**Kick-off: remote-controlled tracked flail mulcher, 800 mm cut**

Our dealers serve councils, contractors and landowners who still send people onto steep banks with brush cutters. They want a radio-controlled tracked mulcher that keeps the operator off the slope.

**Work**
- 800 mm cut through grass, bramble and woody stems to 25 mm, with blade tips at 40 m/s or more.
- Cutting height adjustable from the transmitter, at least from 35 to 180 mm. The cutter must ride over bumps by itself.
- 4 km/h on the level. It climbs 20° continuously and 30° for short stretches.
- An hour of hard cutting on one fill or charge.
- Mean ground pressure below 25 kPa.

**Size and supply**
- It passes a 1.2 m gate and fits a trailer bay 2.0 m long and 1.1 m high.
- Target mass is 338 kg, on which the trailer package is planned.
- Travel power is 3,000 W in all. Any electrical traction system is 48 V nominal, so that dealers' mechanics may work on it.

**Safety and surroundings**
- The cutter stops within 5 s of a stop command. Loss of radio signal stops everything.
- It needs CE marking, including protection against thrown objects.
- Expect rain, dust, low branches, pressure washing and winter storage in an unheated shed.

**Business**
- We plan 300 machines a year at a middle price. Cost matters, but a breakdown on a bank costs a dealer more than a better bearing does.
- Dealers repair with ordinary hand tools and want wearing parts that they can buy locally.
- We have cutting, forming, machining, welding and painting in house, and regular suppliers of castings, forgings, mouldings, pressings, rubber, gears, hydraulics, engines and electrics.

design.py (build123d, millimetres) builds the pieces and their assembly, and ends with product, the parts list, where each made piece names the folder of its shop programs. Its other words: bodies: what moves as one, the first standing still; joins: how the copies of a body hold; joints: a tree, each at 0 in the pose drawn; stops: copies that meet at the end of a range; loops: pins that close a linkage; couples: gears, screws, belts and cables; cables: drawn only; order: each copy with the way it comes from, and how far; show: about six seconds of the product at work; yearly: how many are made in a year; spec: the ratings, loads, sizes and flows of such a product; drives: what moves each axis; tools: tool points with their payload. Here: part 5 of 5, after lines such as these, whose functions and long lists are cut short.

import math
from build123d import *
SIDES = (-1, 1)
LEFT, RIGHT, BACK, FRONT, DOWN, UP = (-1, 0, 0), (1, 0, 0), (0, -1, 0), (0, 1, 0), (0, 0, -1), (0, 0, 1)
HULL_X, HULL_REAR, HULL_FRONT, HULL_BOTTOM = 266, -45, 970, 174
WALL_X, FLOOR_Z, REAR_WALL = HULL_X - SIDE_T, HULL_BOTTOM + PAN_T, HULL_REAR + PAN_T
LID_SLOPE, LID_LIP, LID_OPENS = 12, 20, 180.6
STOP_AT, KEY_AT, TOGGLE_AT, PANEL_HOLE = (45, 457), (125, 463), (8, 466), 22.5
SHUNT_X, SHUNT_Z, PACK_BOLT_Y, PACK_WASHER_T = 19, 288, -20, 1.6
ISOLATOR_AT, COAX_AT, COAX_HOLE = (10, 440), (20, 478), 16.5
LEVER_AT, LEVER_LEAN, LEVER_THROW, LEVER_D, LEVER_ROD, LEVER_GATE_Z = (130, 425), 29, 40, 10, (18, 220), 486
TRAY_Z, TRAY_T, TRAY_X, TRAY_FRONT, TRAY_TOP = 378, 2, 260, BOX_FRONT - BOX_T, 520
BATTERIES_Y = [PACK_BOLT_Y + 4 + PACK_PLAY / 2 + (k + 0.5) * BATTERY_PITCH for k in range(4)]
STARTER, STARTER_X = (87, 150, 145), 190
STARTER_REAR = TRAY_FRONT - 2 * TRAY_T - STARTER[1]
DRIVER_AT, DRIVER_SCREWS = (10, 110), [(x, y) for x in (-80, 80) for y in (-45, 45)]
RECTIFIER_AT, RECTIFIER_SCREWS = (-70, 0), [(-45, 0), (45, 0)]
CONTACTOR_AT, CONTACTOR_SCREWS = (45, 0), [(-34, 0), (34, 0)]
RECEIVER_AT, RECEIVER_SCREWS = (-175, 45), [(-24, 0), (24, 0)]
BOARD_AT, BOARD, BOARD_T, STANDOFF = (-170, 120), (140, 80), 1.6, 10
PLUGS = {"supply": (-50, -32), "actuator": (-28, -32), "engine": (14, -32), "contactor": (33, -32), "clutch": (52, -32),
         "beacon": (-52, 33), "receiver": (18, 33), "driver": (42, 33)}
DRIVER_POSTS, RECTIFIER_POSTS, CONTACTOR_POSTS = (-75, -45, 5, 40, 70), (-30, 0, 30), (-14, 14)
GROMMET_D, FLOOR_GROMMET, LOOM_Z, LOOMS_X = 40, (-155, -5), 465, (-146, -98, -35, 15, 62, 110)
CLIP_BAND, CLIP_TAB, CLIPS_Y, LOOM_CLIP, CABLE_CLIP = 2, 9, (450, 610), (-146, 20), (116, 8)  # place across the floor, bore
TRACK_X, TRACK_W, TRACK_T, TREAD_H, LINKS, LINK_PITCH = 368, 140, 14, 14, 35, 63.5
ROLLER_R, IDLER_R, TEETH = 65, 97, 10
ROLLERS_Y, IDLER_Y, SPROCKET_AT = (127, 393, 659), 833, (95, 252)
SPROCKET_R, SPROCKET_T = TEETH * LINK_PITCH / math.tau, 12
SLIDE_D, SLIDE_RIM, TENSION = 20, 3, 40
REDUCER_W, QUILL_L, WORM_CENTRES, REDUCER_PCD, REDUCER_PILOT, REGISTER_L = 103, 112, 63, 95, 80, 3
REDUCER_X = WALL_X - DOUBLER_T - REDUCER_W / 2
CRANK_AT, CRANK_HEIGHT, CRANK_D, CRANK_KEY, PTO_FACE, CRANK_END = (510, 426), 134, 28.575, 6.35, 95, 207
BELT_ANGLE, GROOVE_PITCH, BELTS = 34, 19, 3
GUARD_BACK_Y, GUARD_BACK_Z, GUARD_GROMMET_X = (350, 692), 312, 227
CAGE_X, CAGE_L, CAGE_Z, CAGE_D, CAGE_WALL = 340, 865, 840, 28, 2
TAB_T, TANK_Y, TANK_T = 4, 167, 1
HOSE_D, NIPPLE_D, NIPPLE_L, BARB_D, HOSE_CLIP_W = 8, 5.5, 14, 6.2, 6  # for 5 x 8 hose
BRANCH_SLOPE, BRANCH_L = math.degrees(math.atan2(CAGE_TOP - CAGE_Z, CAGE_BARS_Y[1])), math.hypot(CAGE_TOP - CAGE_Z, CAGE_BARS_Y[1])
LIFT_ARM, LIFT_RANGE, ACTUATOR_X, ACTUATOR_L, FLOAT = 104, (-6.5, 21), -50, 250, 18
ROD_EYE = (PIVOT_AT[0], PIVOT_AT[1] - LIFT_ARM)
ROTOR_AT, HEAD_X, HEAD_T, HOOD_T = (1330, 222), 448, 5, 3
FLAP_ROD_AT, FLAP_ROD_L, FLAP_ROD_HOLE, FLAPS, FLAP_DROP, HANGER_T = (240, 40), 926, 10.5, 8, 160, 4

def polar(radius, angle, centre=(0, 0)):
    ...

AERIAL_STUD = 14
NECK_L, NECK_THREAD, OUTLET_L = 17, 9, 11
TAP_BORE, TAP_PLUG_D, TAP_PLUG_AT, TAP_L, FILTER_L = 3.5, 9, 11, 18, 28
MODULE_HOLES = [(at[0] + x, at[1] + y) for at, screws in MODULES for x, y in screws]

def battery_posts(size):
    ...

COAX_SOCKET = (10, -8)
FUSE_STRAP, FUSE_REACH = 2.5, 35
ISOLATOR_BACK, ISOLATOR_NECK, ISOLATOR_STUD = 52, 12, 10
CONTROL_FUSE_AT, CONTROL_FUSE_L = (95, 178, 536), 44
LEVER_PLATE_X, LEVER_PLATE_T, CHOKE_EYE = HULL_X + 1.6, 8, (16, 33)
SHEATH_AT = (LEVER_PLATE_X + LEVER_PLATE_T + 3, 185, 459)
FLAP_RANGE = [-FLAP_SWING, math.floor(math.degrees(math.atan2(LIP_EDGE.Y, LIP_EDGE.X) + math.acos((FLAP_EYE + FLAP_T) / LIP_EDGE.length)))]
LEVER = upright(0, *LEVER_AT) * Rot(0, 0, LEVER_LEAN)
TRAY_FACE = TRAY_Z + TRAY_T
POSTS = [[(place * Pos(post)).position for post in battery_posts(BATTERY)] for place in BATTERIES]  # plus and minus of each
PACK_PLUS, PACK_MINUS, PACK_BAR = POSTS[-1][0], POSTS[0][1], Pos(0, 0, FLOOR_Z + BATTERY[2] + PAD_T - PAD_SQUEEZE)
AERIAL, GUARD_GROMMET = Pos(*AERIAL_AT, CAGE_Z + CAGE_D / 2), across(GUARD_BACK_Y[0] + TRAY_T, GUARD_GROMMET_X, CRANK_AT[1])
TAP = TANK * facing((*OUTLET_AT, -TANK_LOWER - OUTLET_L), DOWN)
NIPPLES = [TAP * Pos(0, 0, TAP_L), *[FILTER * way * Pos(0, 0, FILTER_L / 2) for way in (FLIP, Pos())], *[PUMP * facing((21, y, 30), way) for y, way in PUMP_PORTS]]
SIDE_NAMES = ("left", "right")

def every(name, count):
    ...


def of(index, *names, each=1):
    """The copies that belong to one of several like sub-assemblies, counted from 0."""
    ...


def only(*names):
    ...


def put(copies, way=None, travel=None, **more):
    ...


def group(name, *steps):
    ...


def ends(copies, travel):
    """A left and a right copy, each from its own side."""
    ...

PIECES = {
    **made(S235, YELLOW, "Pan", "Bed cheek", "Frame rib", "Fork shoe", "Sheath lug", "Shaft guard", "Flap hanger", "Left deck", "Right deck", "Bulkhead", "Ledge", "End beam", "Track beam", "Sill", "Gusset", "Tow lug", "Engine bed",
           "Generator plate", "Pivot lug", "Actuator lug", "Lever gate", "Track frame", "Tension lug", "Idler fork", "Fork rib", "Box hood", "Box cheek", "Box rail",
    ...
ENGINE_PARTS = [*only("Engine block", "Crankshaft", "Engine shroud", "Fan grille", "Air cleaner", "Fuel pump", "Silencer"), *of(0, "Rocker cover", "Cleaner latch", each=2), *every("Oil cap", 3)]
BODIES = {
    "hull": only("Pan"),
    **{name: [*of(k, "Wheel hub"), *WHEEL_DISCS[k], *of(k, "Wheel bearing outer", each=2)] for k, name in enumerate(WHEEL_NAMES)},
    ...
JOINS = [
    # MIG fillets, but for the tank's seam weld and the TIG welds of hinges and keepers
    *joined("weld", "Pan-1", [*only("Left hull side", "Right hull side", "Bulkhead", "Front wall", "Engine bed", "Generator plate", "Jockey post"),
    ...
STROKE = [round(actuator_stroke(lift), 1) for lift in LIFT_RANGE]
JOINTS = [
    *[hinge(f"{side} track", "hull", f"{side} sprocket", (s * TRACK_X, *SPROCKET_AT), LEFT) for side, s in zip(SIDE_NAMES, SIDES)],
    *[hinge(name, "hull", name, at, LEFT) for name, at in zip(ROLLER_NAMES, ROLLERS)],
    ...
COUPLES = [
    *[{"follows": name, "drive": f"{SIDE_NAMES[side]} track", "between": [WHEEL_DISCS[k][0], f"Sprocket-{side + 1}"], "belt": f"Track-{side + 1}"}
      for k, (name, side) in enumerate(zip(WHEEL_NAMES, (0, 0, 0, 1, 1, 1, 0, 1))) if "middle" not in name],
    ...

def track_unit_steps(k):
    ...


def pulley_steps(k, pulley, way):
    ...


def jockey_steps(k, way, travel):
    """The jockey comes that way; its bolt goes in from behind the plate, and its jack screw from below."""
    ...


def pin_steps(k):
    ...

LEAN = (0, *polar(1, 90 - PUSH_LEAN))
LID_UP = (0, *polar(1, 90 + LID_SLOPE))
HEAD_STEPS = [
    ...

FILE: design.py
    put("Shaft sleeve-1", RIGHT, 230), *[put(of(k, "Bearing housing", "Bearing insert"), way, 90) for k, way in enumerate((LEFT, RIGHT, RIGHT, LEFT))],
    group("left skid", put("Skid-1"), put([*of(0, "Skid tab", each=2), *only("Skid stay", "Skid strut")], UP, 30)),
    group("right skid", put("Skid-2"), put([*of(1, "Skid tab", each=2), "Skid stay-2"], UP, 30)),
    *ends(["@left skid", "@right skid"], 70),
    put([*every("Bearing bolt", 3), "Strut bolt-1", *of(0, "Skid bolt", each=3)], LEFT, 60), put(every("Bearing bolt", 15)[11:], LEFT, 70),
    put([*every("Bearing bolt", 11)[3:], *of(1, "Skid bolt", each=3)], RIGHT, 42),
    put([*of(0, "Bearing nut", each=4), *of(3, "Bearing nut", each=4), *of(0, "Skid nut", each=3)], RIGHT, 20),
    put([*of(1, "Bearing nut", each=4), *of(2, "Bearing nut", each=4), *of(1, "Skid nut", each=3)], LEFT, 20),
    put("Cross shaft-1", RIGHT, 400), put(every("Set screw", 4), UP, 12), put("Bearing cap-1", LEFT, 30),
    *pulley_steps(0, "Rotor pulley-1", RIGHT), *pulley_steps(1, "Pulley-1", RIGHT), *pulley_steps(2, "Pulley-2", LEFT),
    put(every("Rotor belt", BELTS), in_place="wound"), *jockey_steps(0, RIGHT, 100),  # endless: without the jockey they have 50 of slack
    group("belt case", put("Case face-1"), put(every("Case spacer", 2), LEFT, 20), put("Case band-1", LEFT, 110)),
    put("@belt case", RIGHT, 110), put(every("Case bolt", 2), RIGHT, 125), put(every("Case nut", 2), LEFT, 20),
    put(every("Flap", FLAPS), DOWN, 200), put("Flap rod-1", LEFT, 1000), *ends(every("Flap rod nut", 2), 50),
    group("push frame", put("Push hoop-1"), put("Push rail-2", [-v for v in LEAN], 280), put("Push rail-1", [-v for v in LEAN], 170)), put("@push frame", LEAN, 110),
    *ends([of(0, "Push frame bolt", each=2), of(1, "Push frame bolt", each=2)], 50), *ends([of(1, "Push frame nut", each=2), of(0, "Push frame nut", each=2)], 18),
    put("Head cover-1", UP, 30), put(every("Cover screw", 4), UP, 25),
]

ORDER = [
    put("Pan-1"), put([*only("Engine bed", "Generator plate"), *every("Ledge", 2), *every("Pivot lug", 4)], UP, 330),
    put([*of(0, "Battery rail", "Bed cheek", "Actuator lug", "Side doubler", each=2), "Jockey post-1"], UP, 330), put("Jack block-2", LEFT, 20), put(only("Bulkhead", "Front wall"), UP, 250),
    *ends(only("Left hull side", "Right hull side"), 30), put(of(0, "End beam", "Track beam", each=2), DOWN, 30), put(every("Tow lug", 4), DOWN, 80),
    *ends(every("Track frame", 2), 30), put(every("Frame rib", 2), DOWN, 110), put(every("Sill", 2), UP, 30),
    put([*every("Gusset", 4), *every("Tension lug", 2)], UP, 330), *ends(only("Left deck", "Right deck"), 30), put(only("Lever gate", "Sheath lug"), RIGHT, 30),
    *track_unit_steps(0), *track_unit_steps(1),
    put(of(0, "Loom clip", "Cable clip", each=2), UP, 330), put(every("Clip bolt", 4), UP, 330), put(every("Clip nut", 4), DOWN, 20),
    put(only("Actuator case", "Actuator rod"), UP, 330), *pin_steps(2),
    put(only("Generator", "Generator rotor"), UP, 250), put(every("Generator washer", 3), RIGHT, 70), put(every("Generator bolt", 3), RIGHT, 70),
    group("head", *HEAD_STEPS), put("@head", FRONT, 250), *pin_steps(0), *pin_steps(1), *pin_steps(3),
    *jockey_steps(1, UP, 250), put("Shunt-1", UP, 240), put(every("Shunt screw", 2), BACK, 15),
    *[step for k, y in enumerate(BATTERIES_Y) for step in [group(f"battery {k + 1}", put(of(k, "Traction battery")), put(of(k, "Battery tape"), in_place="wound")),
                                                           put(f"@battery {k + 1}", path=[[0, BATTERIES_Y[-1] + 10 - y, 0], [0, 0, 330]])]],
    group("battery bar", put("Battery clamp-1"), put("Battery pad-1", DOWN, 10)), put("@battery bar", path=[[0, 0, 3], [0, 235, 0], [0, 0, 200]]),
    put(every("Battery washer", 2), DOWN, 15), put(every("Battery bolt", 2), DOWN, 205),
    group("tray", put("Tray-1"), put(every("Clinch nut", 4), BACK, 15), put([*every("Standoff", 6), "Clamp nut-1"], DOWN, 15), put("Grommet-1", UP, 15), put(every("Grommet", 7)[1:], FRONT, 15),
          put(only("Motor driver", "Rectifier", "Contactor", "Receiver", "Control board", "Starter battery"), UP, 160), put(every("Module screw", len(MODULE_HOLES)), DOWN, 15),
          put(every("Board screw", 6), UP, 15), put("Starter clamp-1", UP, 160), put("Clamp bolt-1", UP, 30)),
    put("@tray", UP, 200), put(every("Ledge screw", 2), UP, 15), put(every("Bulkhead screw", 2), FRONT, 15), put("Control fuse-1", UP, 30),
    put(only("Stop button", "Key switch", "Beacon switch"), LEFT, 50), put([*every("Switch nut", 2), "Toggle nut-1"], RIGHT, 42),
    put("Isolator-1", LEFT, 45), put(only("Isolator nut", "Gland"), RIGHT, 40), put("Gland nut-1", LEFT, 12), put("Main fuse-1", UP, 150), put("Fuse screw-1", UP, 20),
    group("choke lever", put("Lever plate-1"), put("Lever rod-1", RIGHT, 20), put("Lever knob-1", (0, *polar(1, 90 + LEVER_LEAN)), 30)),
    *[put(name, RIGHT, 30) for name in ("Friction washer-1", "@choke lever", "Wave washer-1", "Lever bolt-1")], put("Lever nut-1", LEFT, 16),
    group("box top", put("Box hood-1"), *ends(only("Box cheek", "Drain cheek"), 20), put("Box rail-1", BACK, 20), put(every("Knob tab", 2), FRONT, 20),
          put(of(0, "Fixed leaf", "Moving leaf", each=2), DOWN, 90), put("Lid-1", LID_UP, 40), put("Gutter-1", DOWN, 90), put(every("Latch keeper", 2), BACK, 15),
          put("Handle-1", LID_UP, 20), put(every("Handle screw", 2), [-v for v in LID_UP], 15), put(of(0, "Latch base", "Latch lever", each=2), BACK, 15), put(every("Latch screw", 4), BACK, 15)),
    put("@box top", UP, 80), put(every("Box screw", 2), FRONT, 15), put(every("Thumb screw", 2), BACK, 15),
    group("engine", put(ENGINE_PARTS), put("Guard back-1", RIGHT, 150), put(every("Guard back bolt", 4), RIGHT, 20), put("Grommet-8", BACK, 15),
          put("Engine key-1", UP, 12), put("Generator pulley-1", RIGHT, 120), put(only("Clutch", "Clutch field"), RIGHT, 90), put("End washer-6", RIGHT, 40),
          put("End lock washer-6", RIGHT, 40), put("End bolt-6", RIGHT, 60), put("Cooler guard-1", LEFT, 100), put(every("Cooler guard screw", 2), LEFT, 20)),
    put("@engine", UP, 350), put(every("Engine washer", 4), DOWN, 150), put(every("Engine bolt", 4), DOWN, 150),
    put([*only("Generator belt"), *every("Engine belt", BELTS)], in_place="wound"),  # endless: laid on with the generator swung in and the jockey unbolted, which leaves 52 of slack
    put("Stay nut-1", UP, 100), put("Stay bolt-1", RIGHT, 50),
    group("nose guard", put("Nose guard-1"), put("Nose cheek-1", RIGHT, 20), put(of(2, "Clinch nut", each=2), RIGHT, 15)), put("@nose guard", UP, 240), put(every("Nose bolt", 2), LEFT, 20),
    put("Belt guard-1", path=[[0, 0, 25], [0, -125, 0], [260, 0, 0]]), put(every("Belt guard screw", 2), UP, 20), put(every("Belt guard nut", 2), DOWN, 12),
    put(only("Beacon base", "Beacon lens"), UP, 30), put(every("Beacon screw", 4), UP, 20), put(every("Beacon nut", 4), DOWN, 12),
    group("cage", put("Rear bar-1"), *ends(every("Rear post", 2), 30), put("Cross bar-3", UP, 60), put(every("Post cap", 2), UP, 15), put(every("Side rail", 2), FRONT, 30),
          put(every("Cross bar", 2), FRONT, 450), put(of(0, "Branch lug", each=6), FRONT, 40), put(of(1, "Branch lug", each=6), BACK, 40),
          put(every("Cage slope", 2), FRONT, 30), put(every("Front post", 2), DOWN, 30), put(every("Foot plug", 4), DOWN, 30), put([*every("Tank tab", 4), "Aerial tab-1"], UP, 15),
          put("Aerial-1", UP, 20), put("Aerial nut-1", DOWN, 15)),
    put("@cage", UP, 450), put(every("Cage washer", 4), DOWN, 30), put(every("Cage bolt", 4), DOWN, 30),
    group("tank", put("Tank bottom-1"), put("Tank outlet-1", DOWN, 15), put("Tank top-1", UP, 20), put("Filler neck-1", UP, 15), put("Fuel gauge-1", UP, 90),
          put(only("Fuel tap", "Tap plug"), DOWN, 15), put("Filler cap-1", UP, 20)),
    put("@tank", path=[[0, 0, 66], [0, 50, 0], [0, 0, 90]]), put(every("Tank bolt", 4), UP, 20), put(every("Tank nut", 4), DOWN, 90),  # it passes in front of the high rear bar
    put(every("Branch bar", 3), (0, *polar(1, 90 - BRANCH_SLOPE)), 60), put(every("Branch bolt", 6), LEFT, 60), put(every("Branch nut", 6), RIGHT, 15), put("Fuel filter-1", UP, 20),
    *[put(of(k, "Hose clip"), place.z_axis.direction, NIPPLE_L) for k, place in enumerate(NIPPLES)],
    put(every("Track", 2), in_place="wound"),  # endless: levered on with the idlers run back, then tensioned
]


def cable(diameter, finish, *corners, last="hull"):
    """A run through corners, each rounded to a little over three diameters; its far end is fast to the body named last."""
    points = [Vector(corner) for corner in corners]
    ways = [(b - a).normalized() for a, b in zip(points, points[1:])]
    marks = [(points[0], ways[0])]
    for point, before, after in zip(points[1:], ways, ways[1:]):
        reach = 3.2 * diameter * math.tan(math.radians(before.get_angle(after)) / 2)
        marks += [mark for mark in ((point - before * reach, before), (point + after * reach, after)) if (mark[0] - marks[-1][0]).length > 2]
    marks = [mark for mark in marks if (mark[0] - points[-1]).length > 2] + [(points[-1], ways[-1])]
    return {"d": diameter, "finish": finish, "through": [[last if mark is marks[-1] else "hull", *[[round(v, 2) for v in part] for part in mark]] for mark in marks]}


def upward(at, z):
    """A lead that rises from a terminal to that height."""
    return [at, (*tuple(at)[:2], z)]


def onto(z, at):
    return upward(at, z)[::-1]


RED, DARK, ORANGE = "red rubber", "black rubber", "orange rubber"
PLUG = {name: (BOARD_AT[0] + x, BOARD_AT[1] + y, TRAY_Z + STANDOFF + BOARD_T + (12 if y < 0 else 7)) for name, (x, y) in PLUGS.items()}
DRIVER_IN, LEFT_OUT, RIGHT_OUT, DRIVER_PLUS, DRIVER_MINUS = [(DRIVER_AT[0] + x, DRIVER_AT[1] + 38, TRAY_FACE + 42) for x in DRIVER_POSTS]
RECTIFIER_IN, RECTIFIER_MINUS, RECTIFIER_PLUS = [(RECTIFIER_AT[0] + x, RECTIFIER_AT[1] + 21, TRAY_FACE + 30) for x in RECTIFIER_POSTS]
CONTACTOR_OUT, CONTACTOR_IN = [(CONTACTOR_AT[0] + x, CONTACTOR_AT[1], TRAY_FACE + 68) for x in CONTACTOR_POSTS]
STARTER_PLUS, STARTER_MINUS = [Vector(STARTER_X, STARTER_REAR, TRAY_FACE) + post for post in battery_posts(STARTER)]
ISOLATOR_OUT, ISOLATOR_IN = [Vector(WALL_X - ISOLATOR_BACK, ISOLATOR_AT[0], ISOLATOR_AT[1] + s * ISOLATOR_STUD) for s in SIDES]
MAIN_FUSE_OUT, COAX_X = PACK_PLUS + (-FUSE_REACH, -11, 16), CAGE_X + CAGE_D / 2 + 2
SHUNT_Y, SWITCH_BACK, MOTOR_PLUG = REAR_WALL + 9, 40 - HULL_X, (REDUCER_X - 56, SPROCKET_AT[0] + 230, SPROCKET_AT[1] + WORM_CENTRES)
TAP_OUT, FILTER_IN, FILTER_OUT, PUMP_IN, PUMP_OUT = [(place.position, (place * Pos(0, 0, NIPPLE_L + 14)).position) for place in NIPPLES]
LOOM_RUN_Z, CABLE_RUN_Z = [FLOOR_Z + CLIP_BAND + bore / 2 for _, bore in (LOOM_CLIP, CABLE_CLIP)]
GENERATOR_RUN, ACTUATOR_RUN, STARTER_RUN = LOOM_CLIP[0] + 3.7, LOOM_CLIP[0] - 6.2, CABLE_CLIP[0]
FUSE_OUT, FUSE_IN = [Vector(CONTROL_FUSE_AT) + (s * CONTROL_FUSE_L / 2, 0, 0) for s in SIDES]
CHOKE_NIPPLE = (LEVER * Pos(CHOKE_EYE[0] + 4, CHOKE_EYE[1], LEVER_PLATE_X + LEVER_PLATE_T)).position

# Supply rails
# 48 V, 70 A (140 A peak): four 12 V batteries in series. Their plus runs by the 125 A slow fuse on its post, the isolator and the contactor to the motor driver,
#   their minus by the shunt, all in 16 mm2. The generator feeds up to 50 A through the rectifier, which reads the shunt and lets the batteries have 5 A (0.3 C) of it.
#   Each track motor hangs on one of the driver's channels by a hybrid cable: three phases, Hall sensors and brake.
# 12 V, 16 A: the starter battery, charged by the engine's coil. It feeds the starter's solenoid directly, and the control board through a 20 A fuse,
#   key switch and stop button, so that the button drops the contactor, the brakes, the actuator, the blade clutch and the ignition. The board's relays work the actuator
#   (8 A, both ways), the starter (2 A), ignition with contactor coil (0.6 A) and the blade clutch (4 A); the beacon (0.4 A) has its own switch and, on the board, a resettable 0.75 A fuse.
# 5 V, 0.1 A: the board's regulator, for its controller and the receiver, whose two driving channels pass on to the motor driver. Its aerial stands on the cage.
CABLES = [
    # 48 V
    cable(12, ORANGE, *upward(RECTIFIER_IN, LOOM_Z), (LOOMS_X[1], 250, LOOM_Z), (-125, 250, LOOM_RUN_Z), (GENERATOR_RUN, 340, LOOM_RUN_Z),
          (GENERATOR_RUN, 692, LOOM_RUN_Z), (GENERATOR_RUN, 692, 300), (45, 692, 300), (45, 692, 478), (45, 784, 478)),
    cable(8, RED, *upward(RECTIFIER_PLUS, 443), (30, 32, 443), (CONTACTOR_IN[0] - 3, 4, 443)),
    cable(8, DARK, *upward(RECTIFIER_MINUS, 456), (66, 110, 445), (DRIVER_MINUS[0] - 2, DRIVER_MINUS[1] - 4, DRIVER_MINUS[2] + 1)),
    *[cable(8, DARK, plus + (0, 6, -1), minus - (0, 6, 1)) for (plus, _), (_, minus) in zip(POSTS, POSTS[1:])],
    cable(8, RED, MAIN_FUSE_OUT, (50, 232, 370), (LOOMS_X[4] + 2, 226, LOOM_Z), (LOOMS_X[4] + 2, 50, LOOM_Z), ISOLATOR_IN - (60, 0, 0), ISOLATOR_IN),
    cable(8, RED, ISOLATOR_OUT, ISOLATOR_OUT - (60, 0, 0), Vector(CONTACTOR_IN) + (50, 0, -5), Vector(CONTACTOR_IN) + (5, 0, -5)),
    cable(8, RED, *upward(CONTACTOR_OUT, 480), *onto(480, DRIVER_PLUS)),
    cable(8, DARK, PACK_MINUS - (0, 6, 0), (PACK_MINUS.X + 2, SHUNT_Y, PACK_MINUS.Z + 4), (PACK_MINUS.X + 2, SHUNT_Y, SHUNT_Z), (45, SHUNT_Y, SHUNT_Z)),
    cable(8, DARK, (-45, SHUNT_Y, SHUNT_Z), (FLOOR_GROMMET[0], SHUNT_Y, SHUNT_Z), *upward((FLOOR_GROMMET[0], FLOOR_GROMMET[1] - 4, 350), 500), *onto(500, DRIVER_MINUS)),
    cable(4, DARK, *upward((-25, SHUNT_Y, SHUNT_Z + 14), 325), (-147, -25, 330), *upward((-147, 0, 360), 396), (RECTIFIER_AT[0] - 55, 0, 396)),  # the shunt's sense pair
    *[cable(12, ORANGE, *upward(post, LOOM_Z), (post[0], 240, LOOM_Z), (s * 105, MOTOR_PLUG[1], 410), (s * 105, *MOTOR_PLUG[1:]), (s * MOTOR_PLUG[0], *MOTOR_PLUG[1:]))
      for s, post in zip(SIDES, (LEFT_OUT, RIGHT_OUT))],
    # 12 V: starter and earth, then fuse, key switch, stop button and board
    cable(8, RED, STARTER_PLUS + (-5, -2, 0), (STARTER_RUN, 150, 532), (STARTER_RUN, 150, LOOM_Z), (STARTER_RUN, 250, LOOM_Z), (STARTER_RUN, 250, CABLE_RUN_Z),
          (STARTER_RUN, 668, CABLE_RUN_Z), (STARTER_RUN, 668, 300), (25, 668, 300), (25, 662, 468), (-25, 662, 468)),
    cable(8, DARK, STARTER_MINUS + (0, -6, 0), (212, 128, 534), (104, 110, 534), (104, 110, LOOM_Z), (104, 250, LOOM_Z), (70, 330, 455), (70, 398, 455)),
    cable(4, RED, STARTER_PLUS + (-5, 3, 0), FUSE_IN + (20, 0, 0), FUSE_IN),
    cable(4, RED, FUSE_OUT, FUSE_OUT - (20, 0, 0), (-190, 178, 510), (-190, KEY_AT[0] + 5, KEY_AT[1]), (SWITCH_BACK, KEY_AT[0] + 5, KEY_AT[1])),
    cable(4, RED, *[(x, y, z) for y, z, xs in ((KEY_AT[0] - 5, KEY_AT[1], (SWITCH_BACK, -208)), (STOP_AT[0] + 5, STOP_AT[1], (-208, SWITCH_BACK))) for x in xs]),
    cable(4, RED, (SWITCH_BACK, STOP_AT[0] - 5, STOP_AT[1]), (-211, STOP_AT[0] - 5, STOP_AT[1]), *onto(435, Vector(PLUG["supply"]) - (2.5, 0, 0))),
    cable(4, DARK, *upward(STARTER_MINUS, 550), (-100, 95, 530), (-195, 88, 490), *onto(425, Vector(PLUG["supply"]) + (2.5, 0, 0))),
    # from the board: actuator, engine loom, contactor coil, blade clutch, beacon, receiver and the driver's inputs
    cable(7, DARK, *upward(PLUG["actuator"], 460), (ACTUATOR_RUN, 160, 460), (ACTUATOR_RUN, 240, 460), (-141, 240, LOOM_RUN_Z), (ACTUATOR_RUN, 310, LOOM_RUN_Z),
          (ACTUATOR_RUN, 680, LOOM_RUN_Z), (ACTUATOR_RUN, 740, 236), (ACTUATOR_X - 32, 740, 236), last="actuator case"),
    cable(7, DARK, *upward(PLUG["engine"], 460), (-141, 160, 460), (-141, 312, 460)),
    cable(5, DARK, *upward(PLUG["contactor"], 440), (-112, 44, 440), (0, 44, 420), (25, 17, 410)),
    cable(5, DARK, *upward(PLUG["clutch"], 492), (60, 170, 492), (LOOMS_X[5], 170, LOOM_Z + 10), (LOOMS_X[5], 250, LOOM_Z + 10), (GUARD_GROMMET_X, 310, CRANK_AT[1]),
          (GUARD_GROMMET_X, CRANK_AT[0] - 72, CRANK_AT[1])),
    cable(5, DARK, *upward(PLUG["beacon"], 430), (-200, 110, 440), (-196, TOGGLE_AT[0], TOGGLE_AT[1] - 3), (24 - HULL_X, TOGGLE_AT[0], TOGGLE_AT[1] - 3)),
    cable(5, DARK, (24 - HULL_X, TOGGLE_AT[0], TOGGLE_AT[1] + 3), (-185, TOGGLE_AT[0], 474), (-146, 150, 473), (-146, 214, 473), (-146, 214, 372), (-255, 214, 372), (-255, 380, 372),
          (-257, 430, 410), (-266, 480, 412)),
    cable(4, DARK, *upward(PLUG["receiver"], 422), *onto(422, (RECEIVER_AT[0], RECEIVER_AT[1] + 8, TRAY_FACE + 16))),
    cable(4, DARK, *upward(PLUG["driver"], 442), *onto(442, DRIVER_IN)),
    # the aerial's coaxial lead, tied along the cage's right rail and rear post
    cable(4, DARK, *upward((AERIAL * Pos(0, 0, TAB_T - AERIAL_STUD)).position, 820), (COAX_X, 230, 820), (COAX_X, 170, CAGE_Z), (COAX_X, 30, CAGE_Z), (CAGE_X + 8, 15, 800),
          (CAGE_X + 8, 15, COAX_AT[1]), (HULL_X + 40, *COAX_AT), (WALL_X - 25, *COAX_AT), (WALL_X - 60, COAX_AT[0], 515),
          *onto(515, (RECEIVER_AT[0] + COAX_SOCKET[0], RECEIVER_AT[1] + COAX_SOCKET[1], TRAY_FACE + 26))),
    # fuel hoses, 5 x 8: tap, filter, pump, carburettor. Each is pushed right over its barb and clipped behind it
    cable(HOSE_D, DARK, *upward(TAP_OUT[0], 730), *FILTER_IN[::-1]),
    cable(HOSE_D, DARK, *FILTER_OUT, (25, 300, 785), (11, 350, 745), *PUMP_IN[::-1]),
    cable(HOSE_D, DARK, PUMP_OUT[0], PUMP_OUT[0] + (PUMP_OUT[1] - PUMP_OUT[0]) * 1.4, (-100, 240, 598), (-140, 290, 600)),
    # the choke's sheath and its wire, which the lever moves 25
    cable(5, DARK, (20, 480, 670), (50, 470, 660), (60, 430, 575), (75, 370, 520), (90, 290, 495), (200, 265, 480), Vector(SHEATH_AT) + (0, 65, 0), SHEATH_AT),
    cable(1.5, "steel", SHEATH_AT, Vector(SHEATH_AT) - (0, 15, 0), CHOKE_NIPPLE + (3, 8, 0), CHOKE_NIPPLE, last="choke lever"),
]


def driving(*angles):
    """Both sprockets, and the middle rollers that their tracks run under."""
    return {f"{side} {wheel}": round(angle * ratio) for side, angle in zip(SIDE_NAMES, angles) for wheel, ratio in (("track", 1), ("middle roller", SPROCKET_R / (ROLLER_R + TRACK_T / 2)))}


product = {
    "name": "Remote-controlled tracked flail mulcher",
    "yearly": 300,
    "pieces": PIECES,
    "bodies": BODIES,
    "joins": JOINS,
    "joints": JOINTS,
    "loops": [{"between": ["actuator rod", "head"], "at": [ACTUATOR_X, *ROD_EYE], "axis": list(RIGHT)}],
    "couples": COUPLES,
    "stops": [
        {"joint": "lid", "at": 0, "between": only("Lid", "Box cheek")}, {"joint": "lid", "at": LID_OPENS, "between": only("Handle", "Box hood")},
        *[{"joint": f"flap {k + 1}", "at": at, "between": [f"Flap-{k + 1}", stop]} for k in range(FLAPS) for at, stop in zip(FLAP_RANGE, only("Flap stop", "Hood"))],
        *[{"joint": "choke lever", "at": at, "between": only("Lever rod", "Lever gate")} for at in (0, LEVER_THROW)],
        *[{"joint": f"{side} tensioner", "at": -TENSION, "between": [f"Slide bush-{2 * k + 1}", f"Track frame-{k + 1}"]} for k, side in enumerate(SIDE_NAMES)],
    ],
    "drives": [
        # 4.8 N m x 25 x 0.78; 120 rpm is 4.6 km/h
        *[{"joint": f"{side} track", "by": of(k, "Worm reducer", "Reducer quill"), "rated": 93, "peak": 186, "speed": 720, "brake": True} for k, side in enumerate(SIDE_NAMES)],
        {"joint": "lift actuator", "by": only("Actuator case", "Actuator rod"), "rated": 6000, "peak": 6000, "speed": 6, "brake": True},  # its screw locks itself
        # 3600 rpm, set by the engine's own throttle lever, gives 2840 at the rotor and 45 m/s at the flails; the clutch's brake stops them in 3 s
        {"joint": "engine", "by": only("Engine block", "Crankshaft"), "rated": 48, "peak": 52, "speed": 21600},
    ],
    "tools": [{"on": "Rotor tube-1", "at": [0, *ROTOR_AT], "payload_kg": 0}],
    "cables": CABLES,
    "order": ORDER,
    "show": [
        {"light": True, "move": {"engine": 720}, "seconds": 0.5},
        {"move": {"lift actuator": STROKE[0] + 0.5, "engine": 2160}, "seconds": 1, "steady": True},
        {"move": {**driving(540, 540), "engine": 5040}, "seconds": 2, "steady": True},
        {"move": {"lift actuator": STROKE[1] - 0.5, "engine": 7200}, "seconds": 1.5, "steady": True},
        {"move": {**driving(360, 720), "lift actuator": 0, "engine": 8640}, "seconds": 1, "steady": True},
    ],
    "spec": {
        "grams": 338000, "volts": 48, "watts": 3000,
        "loads": [{"joint": "lift actuator", "newtons": 10000}, {"joint": "left track", "newton_metres": 186}, {"joint": "rotor", "newton_metres": 67}],
        "flows": [{"of": "petrol", "bar": 0.02, "in": list((TAP * Pos(0, 0, 2 - OUTLET_L)).position), "out": list((TAP * Pos(0, 0, TAP_L + NIPPLE_L - 2)).position),
                   "open": {"fuel tap": 0}, "shut": {"fuel tap": 90}, "bore": 3}],
    },
}
